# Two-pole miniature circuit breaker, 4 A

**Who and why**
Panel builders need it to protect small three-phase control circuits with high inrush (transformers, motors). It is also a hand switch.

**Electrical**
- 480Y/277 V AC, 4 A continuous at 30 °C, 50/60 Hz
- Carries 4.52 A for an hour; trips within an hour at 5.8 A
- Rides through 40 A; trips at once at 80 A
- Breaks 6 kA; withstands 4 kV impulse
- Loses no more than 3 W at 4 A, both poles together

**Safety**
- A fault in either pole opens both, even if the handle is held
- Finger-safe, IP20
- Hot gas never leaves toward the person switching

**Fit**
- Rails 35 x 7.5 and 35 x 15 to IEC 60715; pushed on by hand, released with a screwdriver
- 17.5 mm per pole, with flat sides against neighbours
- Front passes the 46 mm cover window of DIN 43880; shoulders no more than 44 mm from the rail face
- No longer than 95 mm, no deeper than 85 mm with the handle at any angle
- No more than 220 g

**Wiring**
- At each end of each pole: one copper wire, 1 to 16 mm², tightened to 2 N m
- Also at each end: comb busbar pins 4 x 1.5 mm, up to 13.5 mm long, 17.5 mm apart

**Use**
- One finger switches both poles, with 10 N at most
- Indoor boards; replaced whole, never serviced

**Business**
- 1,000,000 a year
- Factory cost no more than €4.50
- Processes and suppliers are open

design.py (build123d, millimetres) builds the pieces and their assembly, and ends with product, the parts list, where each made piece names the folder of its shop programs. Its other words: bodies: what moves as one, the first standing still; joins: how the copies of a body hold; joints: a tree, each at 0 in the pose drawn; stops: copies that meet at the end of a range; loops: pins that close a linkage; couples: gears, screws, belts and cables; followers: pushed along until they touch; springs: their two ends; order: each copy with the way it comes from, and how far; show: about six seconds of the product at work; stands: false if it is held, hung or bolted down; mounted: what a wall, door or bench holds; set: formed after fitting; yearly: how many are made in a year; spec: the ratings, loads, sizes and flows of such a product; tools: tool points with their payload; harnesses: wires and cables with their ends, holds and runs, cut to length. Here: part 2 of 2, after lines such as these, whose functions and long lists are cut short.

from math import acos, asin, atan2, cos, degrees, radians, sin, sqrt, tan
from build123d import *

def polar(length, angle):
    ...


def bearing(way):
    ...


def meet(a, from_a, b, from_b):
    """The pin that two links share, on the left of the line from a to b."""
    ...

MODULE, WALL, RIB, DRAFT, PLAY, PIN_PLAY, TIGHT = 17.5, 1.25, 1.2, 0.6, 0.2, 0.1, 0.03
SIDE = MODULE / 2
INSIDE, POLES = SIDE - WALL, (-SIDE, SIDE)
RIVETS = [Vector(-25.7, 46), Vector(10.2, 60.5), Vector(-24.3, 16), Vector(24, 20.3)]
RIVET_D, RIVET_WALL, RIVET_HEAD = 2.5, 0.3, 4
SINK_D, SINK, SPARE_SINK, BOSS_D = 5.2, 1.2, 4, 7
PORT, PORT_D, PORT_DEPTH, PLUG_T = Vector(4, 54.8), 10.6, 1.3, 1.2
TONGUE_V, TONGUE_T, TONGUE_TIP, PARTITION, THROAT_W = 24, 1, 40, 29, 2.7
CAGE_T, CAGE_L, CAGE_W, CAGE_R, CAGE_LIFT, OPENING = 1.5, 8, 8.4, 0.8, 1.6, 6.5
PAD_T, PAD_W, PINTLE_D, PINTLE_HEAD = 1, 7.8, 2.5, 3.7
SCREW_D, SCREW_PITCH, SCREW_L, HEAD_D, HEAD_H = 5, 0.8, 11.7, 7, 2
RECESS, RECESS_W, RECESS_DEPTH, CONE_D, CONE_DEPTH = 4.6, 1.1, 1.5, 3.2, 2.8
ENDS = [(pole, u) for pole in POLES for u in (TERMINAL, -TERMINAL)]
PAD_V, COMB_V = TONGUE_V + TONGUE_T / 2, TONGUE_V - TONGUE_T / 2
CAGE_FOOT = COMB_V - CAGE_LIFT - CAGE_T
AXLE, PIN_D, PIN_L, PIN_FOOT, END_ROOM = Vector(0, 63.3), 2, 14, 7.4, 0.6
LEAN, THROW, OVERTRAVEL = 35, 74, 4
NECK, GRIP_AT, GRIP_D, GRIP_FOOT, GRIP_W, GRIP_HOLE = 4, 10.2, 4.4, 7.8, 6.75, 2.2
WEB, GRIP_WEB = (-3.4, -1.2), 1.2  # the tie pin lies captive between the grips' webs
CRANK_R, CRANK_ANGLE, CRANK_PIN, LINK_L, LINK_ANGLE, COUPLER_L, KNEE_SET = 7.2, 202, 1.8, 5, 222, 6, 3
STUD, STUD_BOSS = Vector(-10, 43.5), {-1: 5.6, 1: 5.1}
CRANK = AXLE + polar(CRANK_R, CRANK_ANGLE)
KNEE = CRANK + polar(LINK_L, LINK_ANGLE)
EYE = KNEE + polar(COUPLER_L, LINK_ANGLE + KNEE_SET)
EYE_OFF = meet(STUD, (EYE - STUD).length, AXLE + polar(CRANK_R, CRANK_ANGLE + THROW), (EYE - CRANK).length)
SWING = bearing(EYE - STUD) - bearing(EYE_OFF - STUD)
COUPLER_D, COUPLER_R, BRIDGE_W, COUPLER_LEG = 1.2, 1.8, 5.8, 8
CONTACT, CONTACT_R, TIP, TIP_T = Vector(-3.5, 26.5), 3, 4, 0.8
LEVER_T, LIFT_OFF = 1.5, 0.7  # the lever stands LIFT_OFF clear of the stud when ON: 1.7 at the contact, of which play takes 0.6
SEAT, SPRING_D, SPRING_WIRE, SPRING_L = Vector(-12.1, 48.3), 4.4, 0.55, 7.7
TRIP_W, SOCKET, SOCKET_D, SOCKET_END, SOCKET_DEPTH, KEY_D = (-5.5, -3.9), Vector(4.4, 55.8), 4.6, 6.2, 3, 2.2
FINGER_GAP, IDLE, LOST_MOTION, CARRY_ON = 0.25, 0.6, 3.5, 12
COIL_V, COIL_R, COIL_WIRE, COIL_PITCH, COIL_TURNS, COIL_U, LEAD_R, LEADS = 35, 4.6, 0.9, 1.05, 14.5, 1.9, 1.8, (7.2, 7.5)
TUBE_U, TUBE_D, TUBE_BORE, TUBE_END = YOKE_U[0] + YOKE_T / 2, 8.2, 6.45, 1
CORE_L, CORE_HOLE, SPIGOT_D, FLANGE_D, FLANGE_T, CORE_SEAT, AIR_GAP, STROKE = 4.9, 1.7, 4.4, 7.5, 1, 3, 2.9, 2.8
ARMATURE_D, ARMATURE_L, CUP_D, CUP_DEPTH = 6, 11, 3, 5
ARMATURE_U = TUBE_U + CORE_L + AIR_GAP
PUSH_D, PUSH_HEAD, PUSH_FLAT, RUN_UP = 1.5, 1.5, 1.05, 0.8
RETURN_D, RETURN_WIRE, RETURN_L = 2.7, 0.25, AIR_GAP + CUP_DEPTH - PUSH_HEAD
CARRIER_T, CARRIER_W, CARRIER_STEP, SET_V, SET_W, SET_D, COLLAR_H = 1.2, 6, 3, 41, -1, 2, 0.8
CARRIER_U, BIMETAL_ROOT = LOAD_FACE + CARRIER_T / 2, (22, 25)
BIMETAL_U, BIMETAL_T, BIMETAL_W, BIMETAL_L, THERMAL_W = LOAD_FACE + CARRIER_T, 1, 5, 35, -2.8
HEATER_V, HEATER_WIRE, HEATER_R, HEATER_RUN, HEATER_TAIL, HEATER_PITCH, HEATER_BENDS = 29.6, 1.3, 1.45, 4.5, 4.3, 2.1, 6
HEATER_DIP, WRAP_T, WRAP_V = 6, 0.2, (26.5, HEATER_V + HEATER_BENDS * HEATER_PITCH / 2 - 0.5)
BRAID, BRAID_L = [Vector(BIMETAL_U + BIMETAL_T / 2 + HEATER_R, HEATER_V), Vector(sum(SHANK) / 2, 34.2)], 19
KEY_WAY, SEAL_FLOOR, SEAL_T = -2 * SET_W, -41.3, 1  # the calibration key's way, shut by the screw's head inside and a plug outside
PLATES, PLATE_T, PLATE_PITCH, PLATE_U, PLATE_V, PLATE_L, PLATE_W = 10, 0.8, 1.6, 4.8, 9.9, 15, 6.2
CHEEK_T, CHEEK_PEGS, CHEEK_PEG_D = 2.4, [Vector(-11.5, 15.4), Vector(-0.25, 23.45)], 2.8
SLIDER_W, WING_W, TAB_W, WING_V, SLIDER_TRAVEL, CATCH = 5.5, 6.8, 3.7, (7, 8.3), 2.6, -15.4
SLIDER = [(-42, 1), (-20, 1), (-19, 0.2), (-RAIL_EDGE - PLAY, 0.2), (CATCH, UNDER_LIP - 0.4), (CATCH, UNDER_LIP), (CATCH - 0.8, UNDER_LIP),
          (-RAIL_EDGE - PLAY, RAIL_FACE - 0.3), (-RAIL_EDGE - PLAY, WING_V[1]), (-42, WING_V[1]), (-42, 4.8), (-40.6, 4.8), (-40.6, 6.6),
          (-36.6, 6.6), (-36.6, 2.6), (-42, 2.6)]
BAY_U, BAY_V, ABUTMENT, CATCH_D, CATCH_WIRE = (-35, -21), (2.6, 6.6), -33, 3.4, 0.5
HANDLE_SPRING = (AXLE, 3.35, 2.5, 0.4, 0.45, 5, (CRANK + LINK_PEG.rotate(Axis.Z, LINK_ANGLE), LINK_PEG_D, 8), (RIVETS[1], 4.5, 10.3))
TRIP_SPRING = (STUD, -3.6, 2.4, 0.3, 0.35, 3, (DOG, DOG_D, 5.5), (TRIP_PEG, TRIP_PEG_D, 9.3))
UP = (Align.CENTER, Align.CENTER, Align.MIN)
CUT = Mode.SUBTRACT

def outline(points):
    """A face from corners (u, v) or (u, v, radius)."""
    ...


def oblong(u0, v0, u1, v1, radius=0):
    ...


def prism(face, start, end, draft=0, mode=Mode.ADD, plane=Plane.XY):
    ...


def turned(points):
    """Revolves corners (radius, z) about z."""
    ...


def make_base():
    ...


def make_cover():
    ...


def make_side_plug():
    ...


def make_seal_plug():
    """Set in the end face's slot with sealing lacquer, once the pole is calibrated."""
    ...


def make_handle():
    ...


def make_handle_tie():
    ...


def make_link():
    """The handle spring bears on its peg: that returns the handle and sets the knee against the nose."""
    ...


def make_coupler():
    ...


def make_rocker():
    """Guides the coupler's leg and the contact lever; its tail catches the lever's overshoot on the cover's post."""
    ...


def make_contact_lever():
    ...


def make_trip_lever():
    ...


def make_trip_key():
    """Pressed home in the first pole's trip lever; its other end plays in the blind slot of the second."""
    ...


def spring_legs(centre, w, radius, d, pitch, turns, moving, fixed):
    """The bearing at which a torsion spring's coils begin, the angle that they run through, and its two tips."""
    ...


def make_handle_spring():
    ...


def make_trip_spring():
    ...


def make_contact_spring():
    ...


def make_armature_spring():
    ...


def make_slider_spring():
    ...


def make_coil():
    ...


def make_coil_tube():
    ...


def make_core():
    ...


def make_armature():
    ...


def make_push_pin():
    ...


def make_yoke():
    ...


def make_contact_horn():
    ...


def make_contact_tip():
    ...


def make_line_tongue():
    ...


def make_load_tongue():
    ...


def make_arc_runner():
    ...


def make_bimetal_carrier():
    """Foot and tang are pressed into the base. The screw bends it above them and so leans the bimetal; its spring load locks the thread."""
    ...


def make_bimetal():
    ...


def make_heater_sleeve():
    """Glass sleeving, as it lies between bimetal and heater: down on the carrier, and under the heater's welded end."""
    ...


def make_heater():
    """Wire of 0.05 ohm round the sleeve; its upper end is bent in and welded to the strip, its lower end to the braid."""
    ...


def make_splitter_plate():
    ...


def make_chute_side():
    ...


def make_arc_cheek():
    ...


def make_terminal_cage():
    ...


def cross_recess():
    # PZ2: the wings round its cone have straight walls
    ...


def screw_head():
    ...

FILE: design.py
def make_terminal_screw(pintle=None):
    """The pintle is spread in the pressure plate's countersink, and turns freely there."""
    flare = (PINTLE_HEAD - PINTLE_D) / 2
    pintle = pintle or [(0, -PAD_T), (PINTLE_HEAD / 2, -PAD_T), (PINTLE_D / 2, flare - PAD_T)]
    with BuildPart() as screw:
        turned([*pintle, (PINTLE_D / 2, 0), (SCREW_D / 2, 0), (SCREW_D / 2, SCREW_L), *screw_head()])
        prism(outline(cross_recess()), SCREW_L + HEAD_H, SCREW_L + HEAD_H - RECESS_DEPTH, mode=CUT)
    return screw.part


def make_pressure_plate():
    with BuildPart() as plate:
        prism(oblong(-PAD_W / 2, -CAGE_L / 2, PAD_W / 2, CAGE_L / 2, 0.5), 0, PAD_T)
        with Locations(Plane.XY.rotated((180, 0, 0))):
            CounterSinkHole((PINTLE_D + PLAY) / 2, (PINTLE_HEAD + PLAY) / 2, counter_sink_angle=90)
    return plate.part


def make_rail_slider():
    with BuildPart() as slider:
        for side in (-1, 1):
            prism(outline(SLIDER), 0, side * SLIDER_W, DRAFT)
            prism(oblong(-42, WING_V[0], -19.5, WING_V[1]), 0, side * WING_W, DRAFT)
            prism(outline([(-42, 8), (-39, 8), (-39, 14.5, 0.5), (-42, 14.5, 0.5)]), 0, side * TAB_W, DRAFT)
            prism(oblong(BAY_U[0], BAY_V[0], BAY_U[1], BAY_V[1]), 0, side * SLIDER_W, -DRAFT, CUT)
    return slider.part


def make_rivet():
    grip, bore = MODULE - SINK, RIVET_D / 2 - RIVET_WALL
    half = [(RIVET_D / 2, grip, 0), (RIVET_HEAD / 2, grip, 0), (RIVET_HEAD / 2, grip + 0.5, 0.4), (bore, grip + 0.5, 0.4)]
    with BuildPart() as rivet:
        turned(half + [(r, -z, corner) for r, z, corner in half[::-1]])
    return rivet.part


def make_pin():
    with BuildPart() as pin:
        Cylinder(PIN_D / 2, PIN_L, align=UP)
        chamfer(pin.edges().filter_by(GeomType.CIRCLE), 0.2)
    return pin.part


def make_calibration_screw():
    with BuildPart() as screw:
        turned([(0, -6), (1, -6), (1, 0), (1.9, 0), (1.9, 2), (0, 2)])
        with BuildSketch(Plane.XY.offset(2)):
            RegularPolygon(0.75, 6, major_radius=False)
        extrude(amount=-1.1, mode=CUT)
    return screw.part


def fold(turn):
    """How far the knee is folded with the contacts open and the handle at turn."""
    crank = AXLE + polar(CRANK_R, CRANK_ANGLE + turn)
    knee = meet(crank, LINK_L, EYE_OFF, COUPLER_L)
    return bearing(knee - crank) - bearing(EYE_OFF - knee) + KNEE_SET


def toggle(turn, knee):
    return {"handle": turn, "knee 1": knee, "knee 2": knee}


def point(pole, at, w=0):
    """A point of a pole in the product's frame."""
    at = Vector(at)
    return [pole + w + at.Z, at.X, at.Y]


def across(pole, at=(0, 0), w=0, turn=0):
    return Pos(point(pole, at, w)) * Plane.YZ.location * Rot(0, 0, turn)


def lengthwise(pole, at, w=0):
    return across(pole, at, w) * Plane.YZ.location


def upright(pole, at, w=0):
    return Pos(point(pole, at, w))


def stack(pole):
    return [upright(pole, (PLATE_U, PLATE_V + PLATE_T / 2 + k * PLATE_PITCH)) * Rot(0, 180 * k, 90) for k in range(PLATES)]


if __name__ == "__main__":
    base, cover, handle, rivet, pin, plug = make_base(), make_cover(), make_handle(), make_rivet(), make_pin(), make_side_plug()
    splitter, chute_side, cheek, coil = make_splitter_plate(), make_chute_side(), make_arc_cheek(), make_coil()
    cage, screw, pressure_plate = make_terminal_cage(), make_terminal_screw(), make_pressure_plate()
    assembly = Compound(children=[
        *[across(p) * base for p in POLES],  # Base
        *[across(p) * cover for p in POLES],  # Cover
        *[across(0, at) * rivet for at in RIVETS],  # Rivet
        *[across(0, PORT) * Rot(0, turn, 0) * Pos(0, 0, MODULE - PORT_DEPTH) * plug for turn in (180, 0)],  # Side plug
        *[lengthwise(p, (SEAL_FLOOR - SEAL_T, 0)) * make_seal_plug() for p in POLES],  # Seal plug
        *[across(p, AXLE, -PIN_FOOT) * pin for p in POLES],  # Axle
        *[across(p, STUD, -PIN_FOOT) * pin for p in POLES],  # Stud
        *[across(p, AXLE, turn=-LEAN) * handle for p in POLES],  # Handle
        across(0, AXLE, turn=-LEAN) * make_handle_tie(),  # Handle tie-1
        across(0, AXLE + polar(GRIP_AT, 90 - LEAN), GRIP_WEB - SIDE) * pin,  # Tie pin-1
        *[across(p, *HANDLE_SPRING[:2]) * make_handle_spring() for p in POLES],  # Handle spring
        *[across(p, CRANK, turn=LINK_ANGLE) * make_link() for p in POLES],  # Link
        *[across(p, KNEE, BRIDGE_W, LINK_ANGLE + KNEE_SET) * make_coupler() for p in POLES],  # Coupler
        *[across(p, STUD) * make_rocker() for p in POLES],  # Rocker
        *[across(p) * make_contact_lever() for p in POLES],  # Contact lever
        *[lengthwise(p, SEAT - (SPRING_L, 0)) * make_contact_spring() for p in POLES],  # Contact spring
        *[across(p) * make_trip_lever() for p in POLES],  # Trip lever
        *[across(p, *TRIP_SPRING[:2]) * make_trip_spring() for p in POLES],  # Trip spring
        across(-SIDE, SOCKET, SOCKET_END - SOCKET_DEPTH) * make_trip_key(),  # Trip key-1
        *[lengthwise(p, (COIL_U, COIL_V)) * coil for p in POLES],  # Coil
        *[lengthwise(p, (TUBE_U, COIL_V)) * make_coil_tube() for p in POLES],  # Coil tube
        *[lengthwise(p, (TUBE_U, COIL_V)) * make_core() for p in POLES],  # Core
        *[lengthwise(p, (ARMATURE_U, COIL_V)) * make_armature() for p in POLES],  # Armature
        *[lengthwise(p, (ARMATURE_U + CUP_DEPTH, COIL_V)) * make_push_pin() for p in POLES],  # Push pin
        *[lengthwise(p, (TUBE_U + CORE_L, COIL_V)) * make_armature_spring() for p in POLES],  # Armature spring
        *[across(p) * make_yoke() for p in POLES],  # Yoke
        *[across(p) * make_contact_horn() for p in POLES],  # Contact horn
        *[lengthwise(p, CONTACT) * make_contact_tip() for p in POLES],  # Contact tip
        *[across(p) * make_line_tongue() for p in POLES],  # Line tongue
        *[across(p) * make_load_tongue() for p in POLES],  # Load tongue
        *[across(p) * make_arc_runner() for p in POLES],  # Arc runner
        *[across(p, w=SET_W) * make_bimetal_carrier() for p in POLES],  # Bimetal carrier
        *[lengthwise(p, (BIMETAL_U, BIMETAL_ROOT[0]), THERMAL_W) * make_bimetal() for p in POLES],  # Bimetal
        *[upright(p, (BIMETAL_U + BIMETAL_T / 2, WRAP_V[0]), THERMAL_W) * make_heater_sleeve() for p in POLES],  # Heater sleeve
        *[upright(p, (BIMETAL_U + BIMETAL_T / 2, HEATER_V), THERMAL_W) * make_heater() for p in POLES],  # Heater
        *[lengthwise(p, (2 - PARTITION, SET_V), SET_W) * Rot(180, 0, 0) * make_calibration_screw() for p in POLES],  # Calibration screw
        *[place * splitter for p in POLES for place in stack(p)],  # Splitter plate
        *[across(p, (PLATE_U + PLATE_L / 2, PLATE_V)) * Rot(0, turn, 0) * chute_side for p in POLES for turn in (180, 0)],  # Chute side
        *[across(p, w=w) * cheek for p in POLES for w in (-INSIDE, INSIDE - CHEEK_T)],  # Arc cheek
        *[upright(p, (u, CAGE_FOOT)) * Rot(90, 0, 0) * cage for p, u in ENDS],  # Terminal cage
        *[upright(p, (u, PAD_V + PAD_T)) * screw for p, u in ENDS],  # Terminal screw
        *[upright(p, (u, PAD_V)) * pressure_plate for p, u in ENDS],  # Pressure plate
        across(SIDE) * make_rail_slider(),  # Rail slider-1
        lengthwise(SIDE, (ABUTMENT, sum(BAY_V) / 2)) * make_slider_spring(),  # Slider spring-1
    ])

X, Y, Z, BACK_X, BACK_Y, DOWN = [1, 0, 0], [0, 1, 0], [0, 0, 1], [-1, 0, 0], [0, -1, 0], [0, 0, -1]
MADE = {
    ("PA6-GF30 V0", "#cfd1cc plastic"): ["Base", "Cover"],
    ("PA6 V0", "#cfcfc4 plastic"): ["Side plug", "Seal plug"],
    ("PA6-GF30 V0", "black plastic"): ["Handle"],
    ("PA6 V0", "black plastic"): ["Handle tie", "Rail slider"],
    ("PBT-GF30 V0", "#e6dfc8 plastic"): ["Link", "Rocker", "Trip lever", "Trip key", "Coil tube", "Push pin"],
    ("melamine", "#a8402e plastic"): ["Chute side"],
    ("spring steel", "steel"): ["Handle spring", "Trip spring", "Contact spring", "Armature spring", "Slider spring"],
    ("stainless steel 304", "stainless steel"): ["Coupler", "Bimetal carrier"],
    ("copper ETP", "silver"): ["Contact lever"],
    ("copper ETP", "copper"): ["Coil", "Contact horn"],
    ("copper ETP", "tin"): ["Line tongue", "Load tongue"],
    ("silver contact AgNi", "silver"): ["Contact tip"],
    ("cold-heading steel C10C", "nickel"): ["Core", "Armature"],  # annealed soft iron
    ("cold-heading steel C10C", "zinc steel"): ["Terminal screw"],
    ("steel DC01", "zinc steel"): ["Yoke", "Splitter plate", "Terminal cage", "Pressure plate"],
    ("steel DC01", "copper"): ["Arc runner"],
    ("bimetal strip steel", "steel"): ["Bimetal"],
    ("nichrome", "steel"): ["Heater"],
    ("ceramic steatite", "ceramic steatite"): ["Arc cheek"],
}
pieces = {name: {"folder": name.lower().replace(" ", "_"), "material": material, "finish": finish}
          for (material, finish), names in MADE.items() for name in names}
pieces["Terminal screw"]["set"] = pieces["Handle spring"]["flexible"] = True
rivets = [f"Rivet-{k + 1}" for k in range(len(RIVETS))]
bodies = {"frame": []}
joins, joints, stops, loops, couples, followers, springs, harnesses, groups = ([] for _ in range(9))


def put(way, *copies, travel=30):
    return {"put": list(copies), "from": way, "travel": travel}


def joint(name, kind, on, copies, at, axis, ends=(), **more):
    """A body, its joint, and the pairs of copies that meet at the ends of its range."""
    bodies[name] = copies
    joints.append({"name": name, "type": kind, "on": on, "moves": name, "at": at, "axis": axis, **more})
    stops.extend({"joint": name, "at": more["range"][k], "between": pair} for k, pair in enumerate(ends))


# once the contact levers have stopped, the handle turns OVERTRAVEL further on the links' slots, to the end of its window
joint("handle", "hinge", "frame", ["Handle-1", "Handle-2", "Handle tie-1", "Tie pin-1"], point(0, AXLE), X,
      [["Handle-1", "Base-1"], ["Contact lever-1", "Base-1"]], range=[0, THROW], after={"knee 1": 0, "knee 2": 0})
joint("latch", "slide", "frame", ["Rail slider-1"], point(SIDE, (ABUTMENT, WING_V[0])), BACK_Y, [["Rail slider-1", "Base-2"]] * 2,
      range=[0, SLIDER_TRAVEL])
springs.append({"copy": "Slider spring-1", "from": ["frame", point(SIDE, (ABUTMENT, sum(BAY_V) / 2))],
                "to": ["latch", point(SIDE, (BAY_U[1], sum(BAY_V) / 2))]})

for n, (p, u) in enumerate(ENDS, 1):  # the screw takes the pressure plate down to the wire, then lifts the cage to the comb pin
    at, blade = point(p, (u, PAD_V)), f"{'Line' if u > 0 else 'Load'} tongue-{(n + 1) // 2}"
    joint(f"cage {n}", "slide", "frame", [f"Terminal cage-{n}"], at, Z, range=[0, CAGE_LIFT])
    joint(f"screw {n}", "screw", f"cage {n}", [f"Terminal screw-{n}"], at, Z, pitch=SCREW_PITCH,
          range=[-360 * CAGE_LIFT / SCREW_PITCH, 360 * OPENING / SCREW_PITCH])
    joint(f"plate {n}", "slide", f"cage {n}", [f"Pressure plate-{n}"], at, Z, range=[-CAGE_LIFT, OPENING])
    # the plate has no thread: it hangs on the screw's pintle and travels with it
    couples.append({"follows": f"plate {n}", "drive": f"screw {n}", "ratio": SCREW_PITCH / 360,
                    "between": [f"Pressure plate-{n}", f"Terminal screw-{n}"]})
    followers.append({"joint": f"cage {n}", "between": [f"Pressure plate-{n}", blade], "toward": -1})
    groups.append({"group": f"terminal {n}",
                   "steps": [{"put": [f"Terminal cage-{n}"]}, put(Y, f"Pressure plate-{n}"), put(Z, f"Terminal screw-{n}")]})

for n, p in enumerate(POLES, 1):
    def own(*names):
        return [f"{name}-{n}" for name in names]

    plates = [f"Splitter plate-{PLATES * (n - 1) + k + 1}" for k in range(PLATES)]
    first, second = 2 * n - 1, 2 * n
    joint(f"link {n}", "hinge", "handle", own("Link"), point(p, CRANK, 2), X)
    joint(f"knee {n}", "hinge", f"link {n}", own("Coupler"), point(p, KNEE, 2), BACK_X, [own("Coupler", "Link"), own("Contact lever", "Base")],
          range=[0, fold(0)], after={"handle": 0, f"knee {3 - n}": 0.855 * fold(0)})
    joint(f"rocker {n}", "hinge", "frame", own("Rocker"), point(p, STUD, 3), BACK_X)
    joint(f"contact {n}", "hinge", f"rocker {n}", own("Contact lever"), point(p, EYE), X, range=[-4, 4])
    on, key, turns = ("frame", ["Trip key-1"], [0, CARRY_ON]) if n == 1 else ("trip 1", [], [-LOST_MOTION, LOST_MOTION])
    joint(f"trip {n}", "hinge", on, own("Trip lever") + key, point(p, STUD, TRIP_W[1]), BACK_X, range=turns)
    joint(f"armature {n}", "slide", "frame", own("Armature", "Push pin"), point(p, (ARMATURE_U, COIL_V)), BACK_Y,
          [own("Armature", "Coil tube"), own("Push pin", "Core")], range=[0, STROKE], after=toggle(0, 0.955 * fold(0)))
    followers.append({"joint": f"trip {n}", "between": own("Trip lever", "Push pin", "Rocker", "Base"), "toward": -1})
    loops.append({"between": [f"knee {n}", f"rocker {n}"], "at": point(p, EYE, 3), "axis": X})
    followers.append({"joint": f"contact {n}", "between": own("Contact lever", "Contact tip", "Stud"), "toward": 1})
    springs += [{"copy": f"Contact spring-{n}", "from": ["frame", point(p, SEAT - (SPRING_L, 0))], "to": [f"contact {n}", point(p, SEAT)]},
                {"copy": f"Armature spring-{n}", "from": ["frame", point(p, (TUBE_U + CORE_L, COIL_V))],
                 "to": [f"armature {n}", point(p, (TUBE_U + CORE_L + RETURN_L, COIL_V))]}]
    for name, sizes, body in (("Handle spring", HANDLE_SPRING, f"link {n}"), ("Trip spring", TRIP_SPRING, f"trip {n}")):
        moving, fixed = (point(p, sizes[0] + tip, sizes[1]) for tip in spring_legs(*sizes)[2])
        springs.append({"copy": f"{name}-{n}", "from": ["frame", fixed], "to": [body, moving]})
    harnesses.append({
        "name": f"Braid {n}", "after": f"Contact lever-{n}",
        "ends": {"heater": {"on": f"Heater-{n}", "by": "weld", "at": point(p, BRAID[0], THERMAL_W + HEATER_TAIL), "out": X},
                 "lever": {"on": f"Contact lever-{n}", "by": "weld", "at": point(p, BRAID[1], LEVER_T / 2), "out": X}},
        "runs": [["heater", BRAID_L, point(p, (BRAID[0] + BRAID[1]) / 2, 6), "lever"]],
        "wires": [[f"L{n}", "heater.1", "lever.1", "0.5 mm2 PTFE flex brown", 4]]})
    # but for the carrier's, the press fits only hold for assembly: shoulders, walls and the armature spring keep the pieces in place
    joins += [[*own(a, b), how] for a, b, how in (
        ("Axle", "Base", "press"), ("Stud", "Base", "press"), ("Core", "Coil tube", "press"),
        ("Push pin", "Armature", "press"), ("Coil", "Contact horn", "weld"), ("Coil", "Line tongue", "solder"),
        ("Contact tip", "Contact horn", "solder"), ("Bimetal carrier", "Load tongue", "solder"), ("Arc runner", "Bimetal carrier", "solder"),
        ("Bimetal", "Bimetal carrier", "weld"), ("Heater", "Bimetal", "weld"), ("Bimetal carrier", "Base", "press"), ("Seal plug", "Base", "glue"))]
    joins += [["Handle tie-1", f"Handle-{n}", "snap"], *[[plate, f"Chute side-{k}", "press"] for plate in plates for k in (first, second)]]
    mechanism = own("Contact spring", "Rocker", "Handle", "Link", "Coupler", "Handle spring")
    groups += [
        {"group": f"plunger {n}", "steps": [
            {"put": own("Coil tube")}, *[put(BACK_Y, copy) for copy in own("Armature", "Push pin", "Armature spring", "Core")]]},
        {"group": f"magnetic {n}", "steps": [
            {"put": own("Contact horn")}, put(BACK_Y, f"Contact tip-{n}"), put(Z, f"Coil-{n}"), put(DOWN, f"Line tongue-{n}"),
            put(Z, f"Yoke-{n}"), put(Y, f"@plunger {n}", travel=50), put(Y, f"@terminal {first}")]},
        {"group": f"strip {n}", "steps": [{"put": own("Bimetal")}, *[put(Z, copy) for copy in own("Heater sleeve", "Heater")]]},
        {"group": f"thermal {n}", "steps": [
            {"put": own("Bimetal carrier")}, put(BACK_Y, f"Load tongue-{n}"), put(Y, f"Arc runner-{n}"), put(Y, f"@strip {n}"),
            put(BACK_Y, f"Calibration screw-{n}"), put(BACK_Y, f"@terminal {second}"), put(X, f"Contact lever-{n}")]},
        {"group": f"chute {n}", "steps": [{"put": [f"Chute side-{first}"]}, put(X, *plates), put(X, f"Chute side-{second}")]},
        {"group": f"pole {n}", "steps": [
            {"put": own("Base")}, put(X, *own("Axle", "Stud"), f"Arc cheek-{first}"), put(X, f"Trip lever-{n}"), put(X, f"Trip spring-{n}"),
            *[put(X, f"@{name} {n}") for name in ("thermal", "magnetic", "chute")], *[put(X, copy) for copy in mechanism],
            put(X, f"Arc cheek-{second}"), *[put(X, copy) for copy in ("Rail slider-1", "Slider spring-1") if p > 0], put(X, f"Cover-{n}")]}]

product = {
    "name": "Two-pole miniature circuit breaker, 4 A, curve D",
    "yearly": 1000000,
    "pieces": {**pieces, **{name: {"bought": f"ISO2338 {PIN_D}x{PIN_L}"} for name in ("Axle", "Stud", "Tie pin")},
               "Calibration screw": {"bought": "ISO4762 M2x6"},
               "Heater sleeve": {"bought": "braided glass sleeving 4 x 0.2", "material": "glass", "finish": "#eeeadc plastic", "grams": 0.03},
               "Rivet": {"bought": "tubular rivet 2.5 x 0.3 x 35, DIN 7340, steel", "material": "zinc steel", "finish": "zinc steel",
                         "grams": 0.6, "set": True}},
    "bodies": bodies,
    "joins": [*joins, *[[name, "Cover-2", "stake"] for name in rivets], ["Trip key-1", "Trip lever-1", "press"],
              ["Side plug-1", "Base-1", "press"], ["Side plug-2", "Cover-2", "press"]],
    "joints": joints, "stops": stops, "loops": loops, "couples": couples, "followers": followers, "springs": springs, "harnesses": harnesses,
    "order": [*groups, {"put": ["@pole 1"]}, put(X, "Trip key-1", "Tie pin-1"), put(X, "@pole 2"), put(BACK_X, *rivets, travel=40),
              put(point(0, polar(1, 90 - LEAN)), "Handle tie-1"), put(BACK_X, "Side plug-1"), put(X, "Side plug-2"),
              put(BACK_Y, "Seal plug-1", "Seal plug-2")],
    "show": [{"move": toggle(THROW, 0), "seconds": 1.2}, {"move": toggle(0, 0), "seconds": 1.2},
             {"move": {"armature 1": RUN_UP}, "seconds": 0.3}, {"move": {"armature 1": 2, "knee 1": 80}, "seconds": 0.3},
             {"move": {"armature 1": STROKE, **toggle(0, fold(0))}, "seconds": 0.4},
             *[{"move": {"armature 1": 0, **toggle(turn, fold(turn))}, "seconds": 0.25, "steady": True} for turn in (45, 57, 67)],
             {"move": toggle(THROW, 0), "seconds": 0.5}, {"move": toggle(0, 0), "seconds": 1.2}],
    "stands": False,
    "mounted": ["Base-1", "Cover-1", "Base-2", "Cover-2"],
    "spec": {"volts": 480, "amps": 4, "hz": 60, "ka": 6, "bil_kv": 4, "watts_lost": 2.2, "grams": 195, "size": [35, 86, 75],
             "ip": 20,
             "hot": {f"{name}-{n}": 140 for name in ("Heater", "Heater sleeve") for n in (1, 2)},
             "mates": [["Base-2", "DIN foot"], *[[f"Terminal cage-{k + 1}", "comb terminal"] for k in range(len(ENDS))]],
             "swap": {"pull": Z, "grip": "Base-1", "release": "latch", "live": False, "tools": True},  # it tilts off the hook
             "work": [{"drive": "handle", "by": "finger", "out": "rocker 1", "travel": round(SWING)}],
             "loads": [{"joint": "handle", "newtons": 30}, {"joint": "screw 1", "newton_metres": 2}]},
}
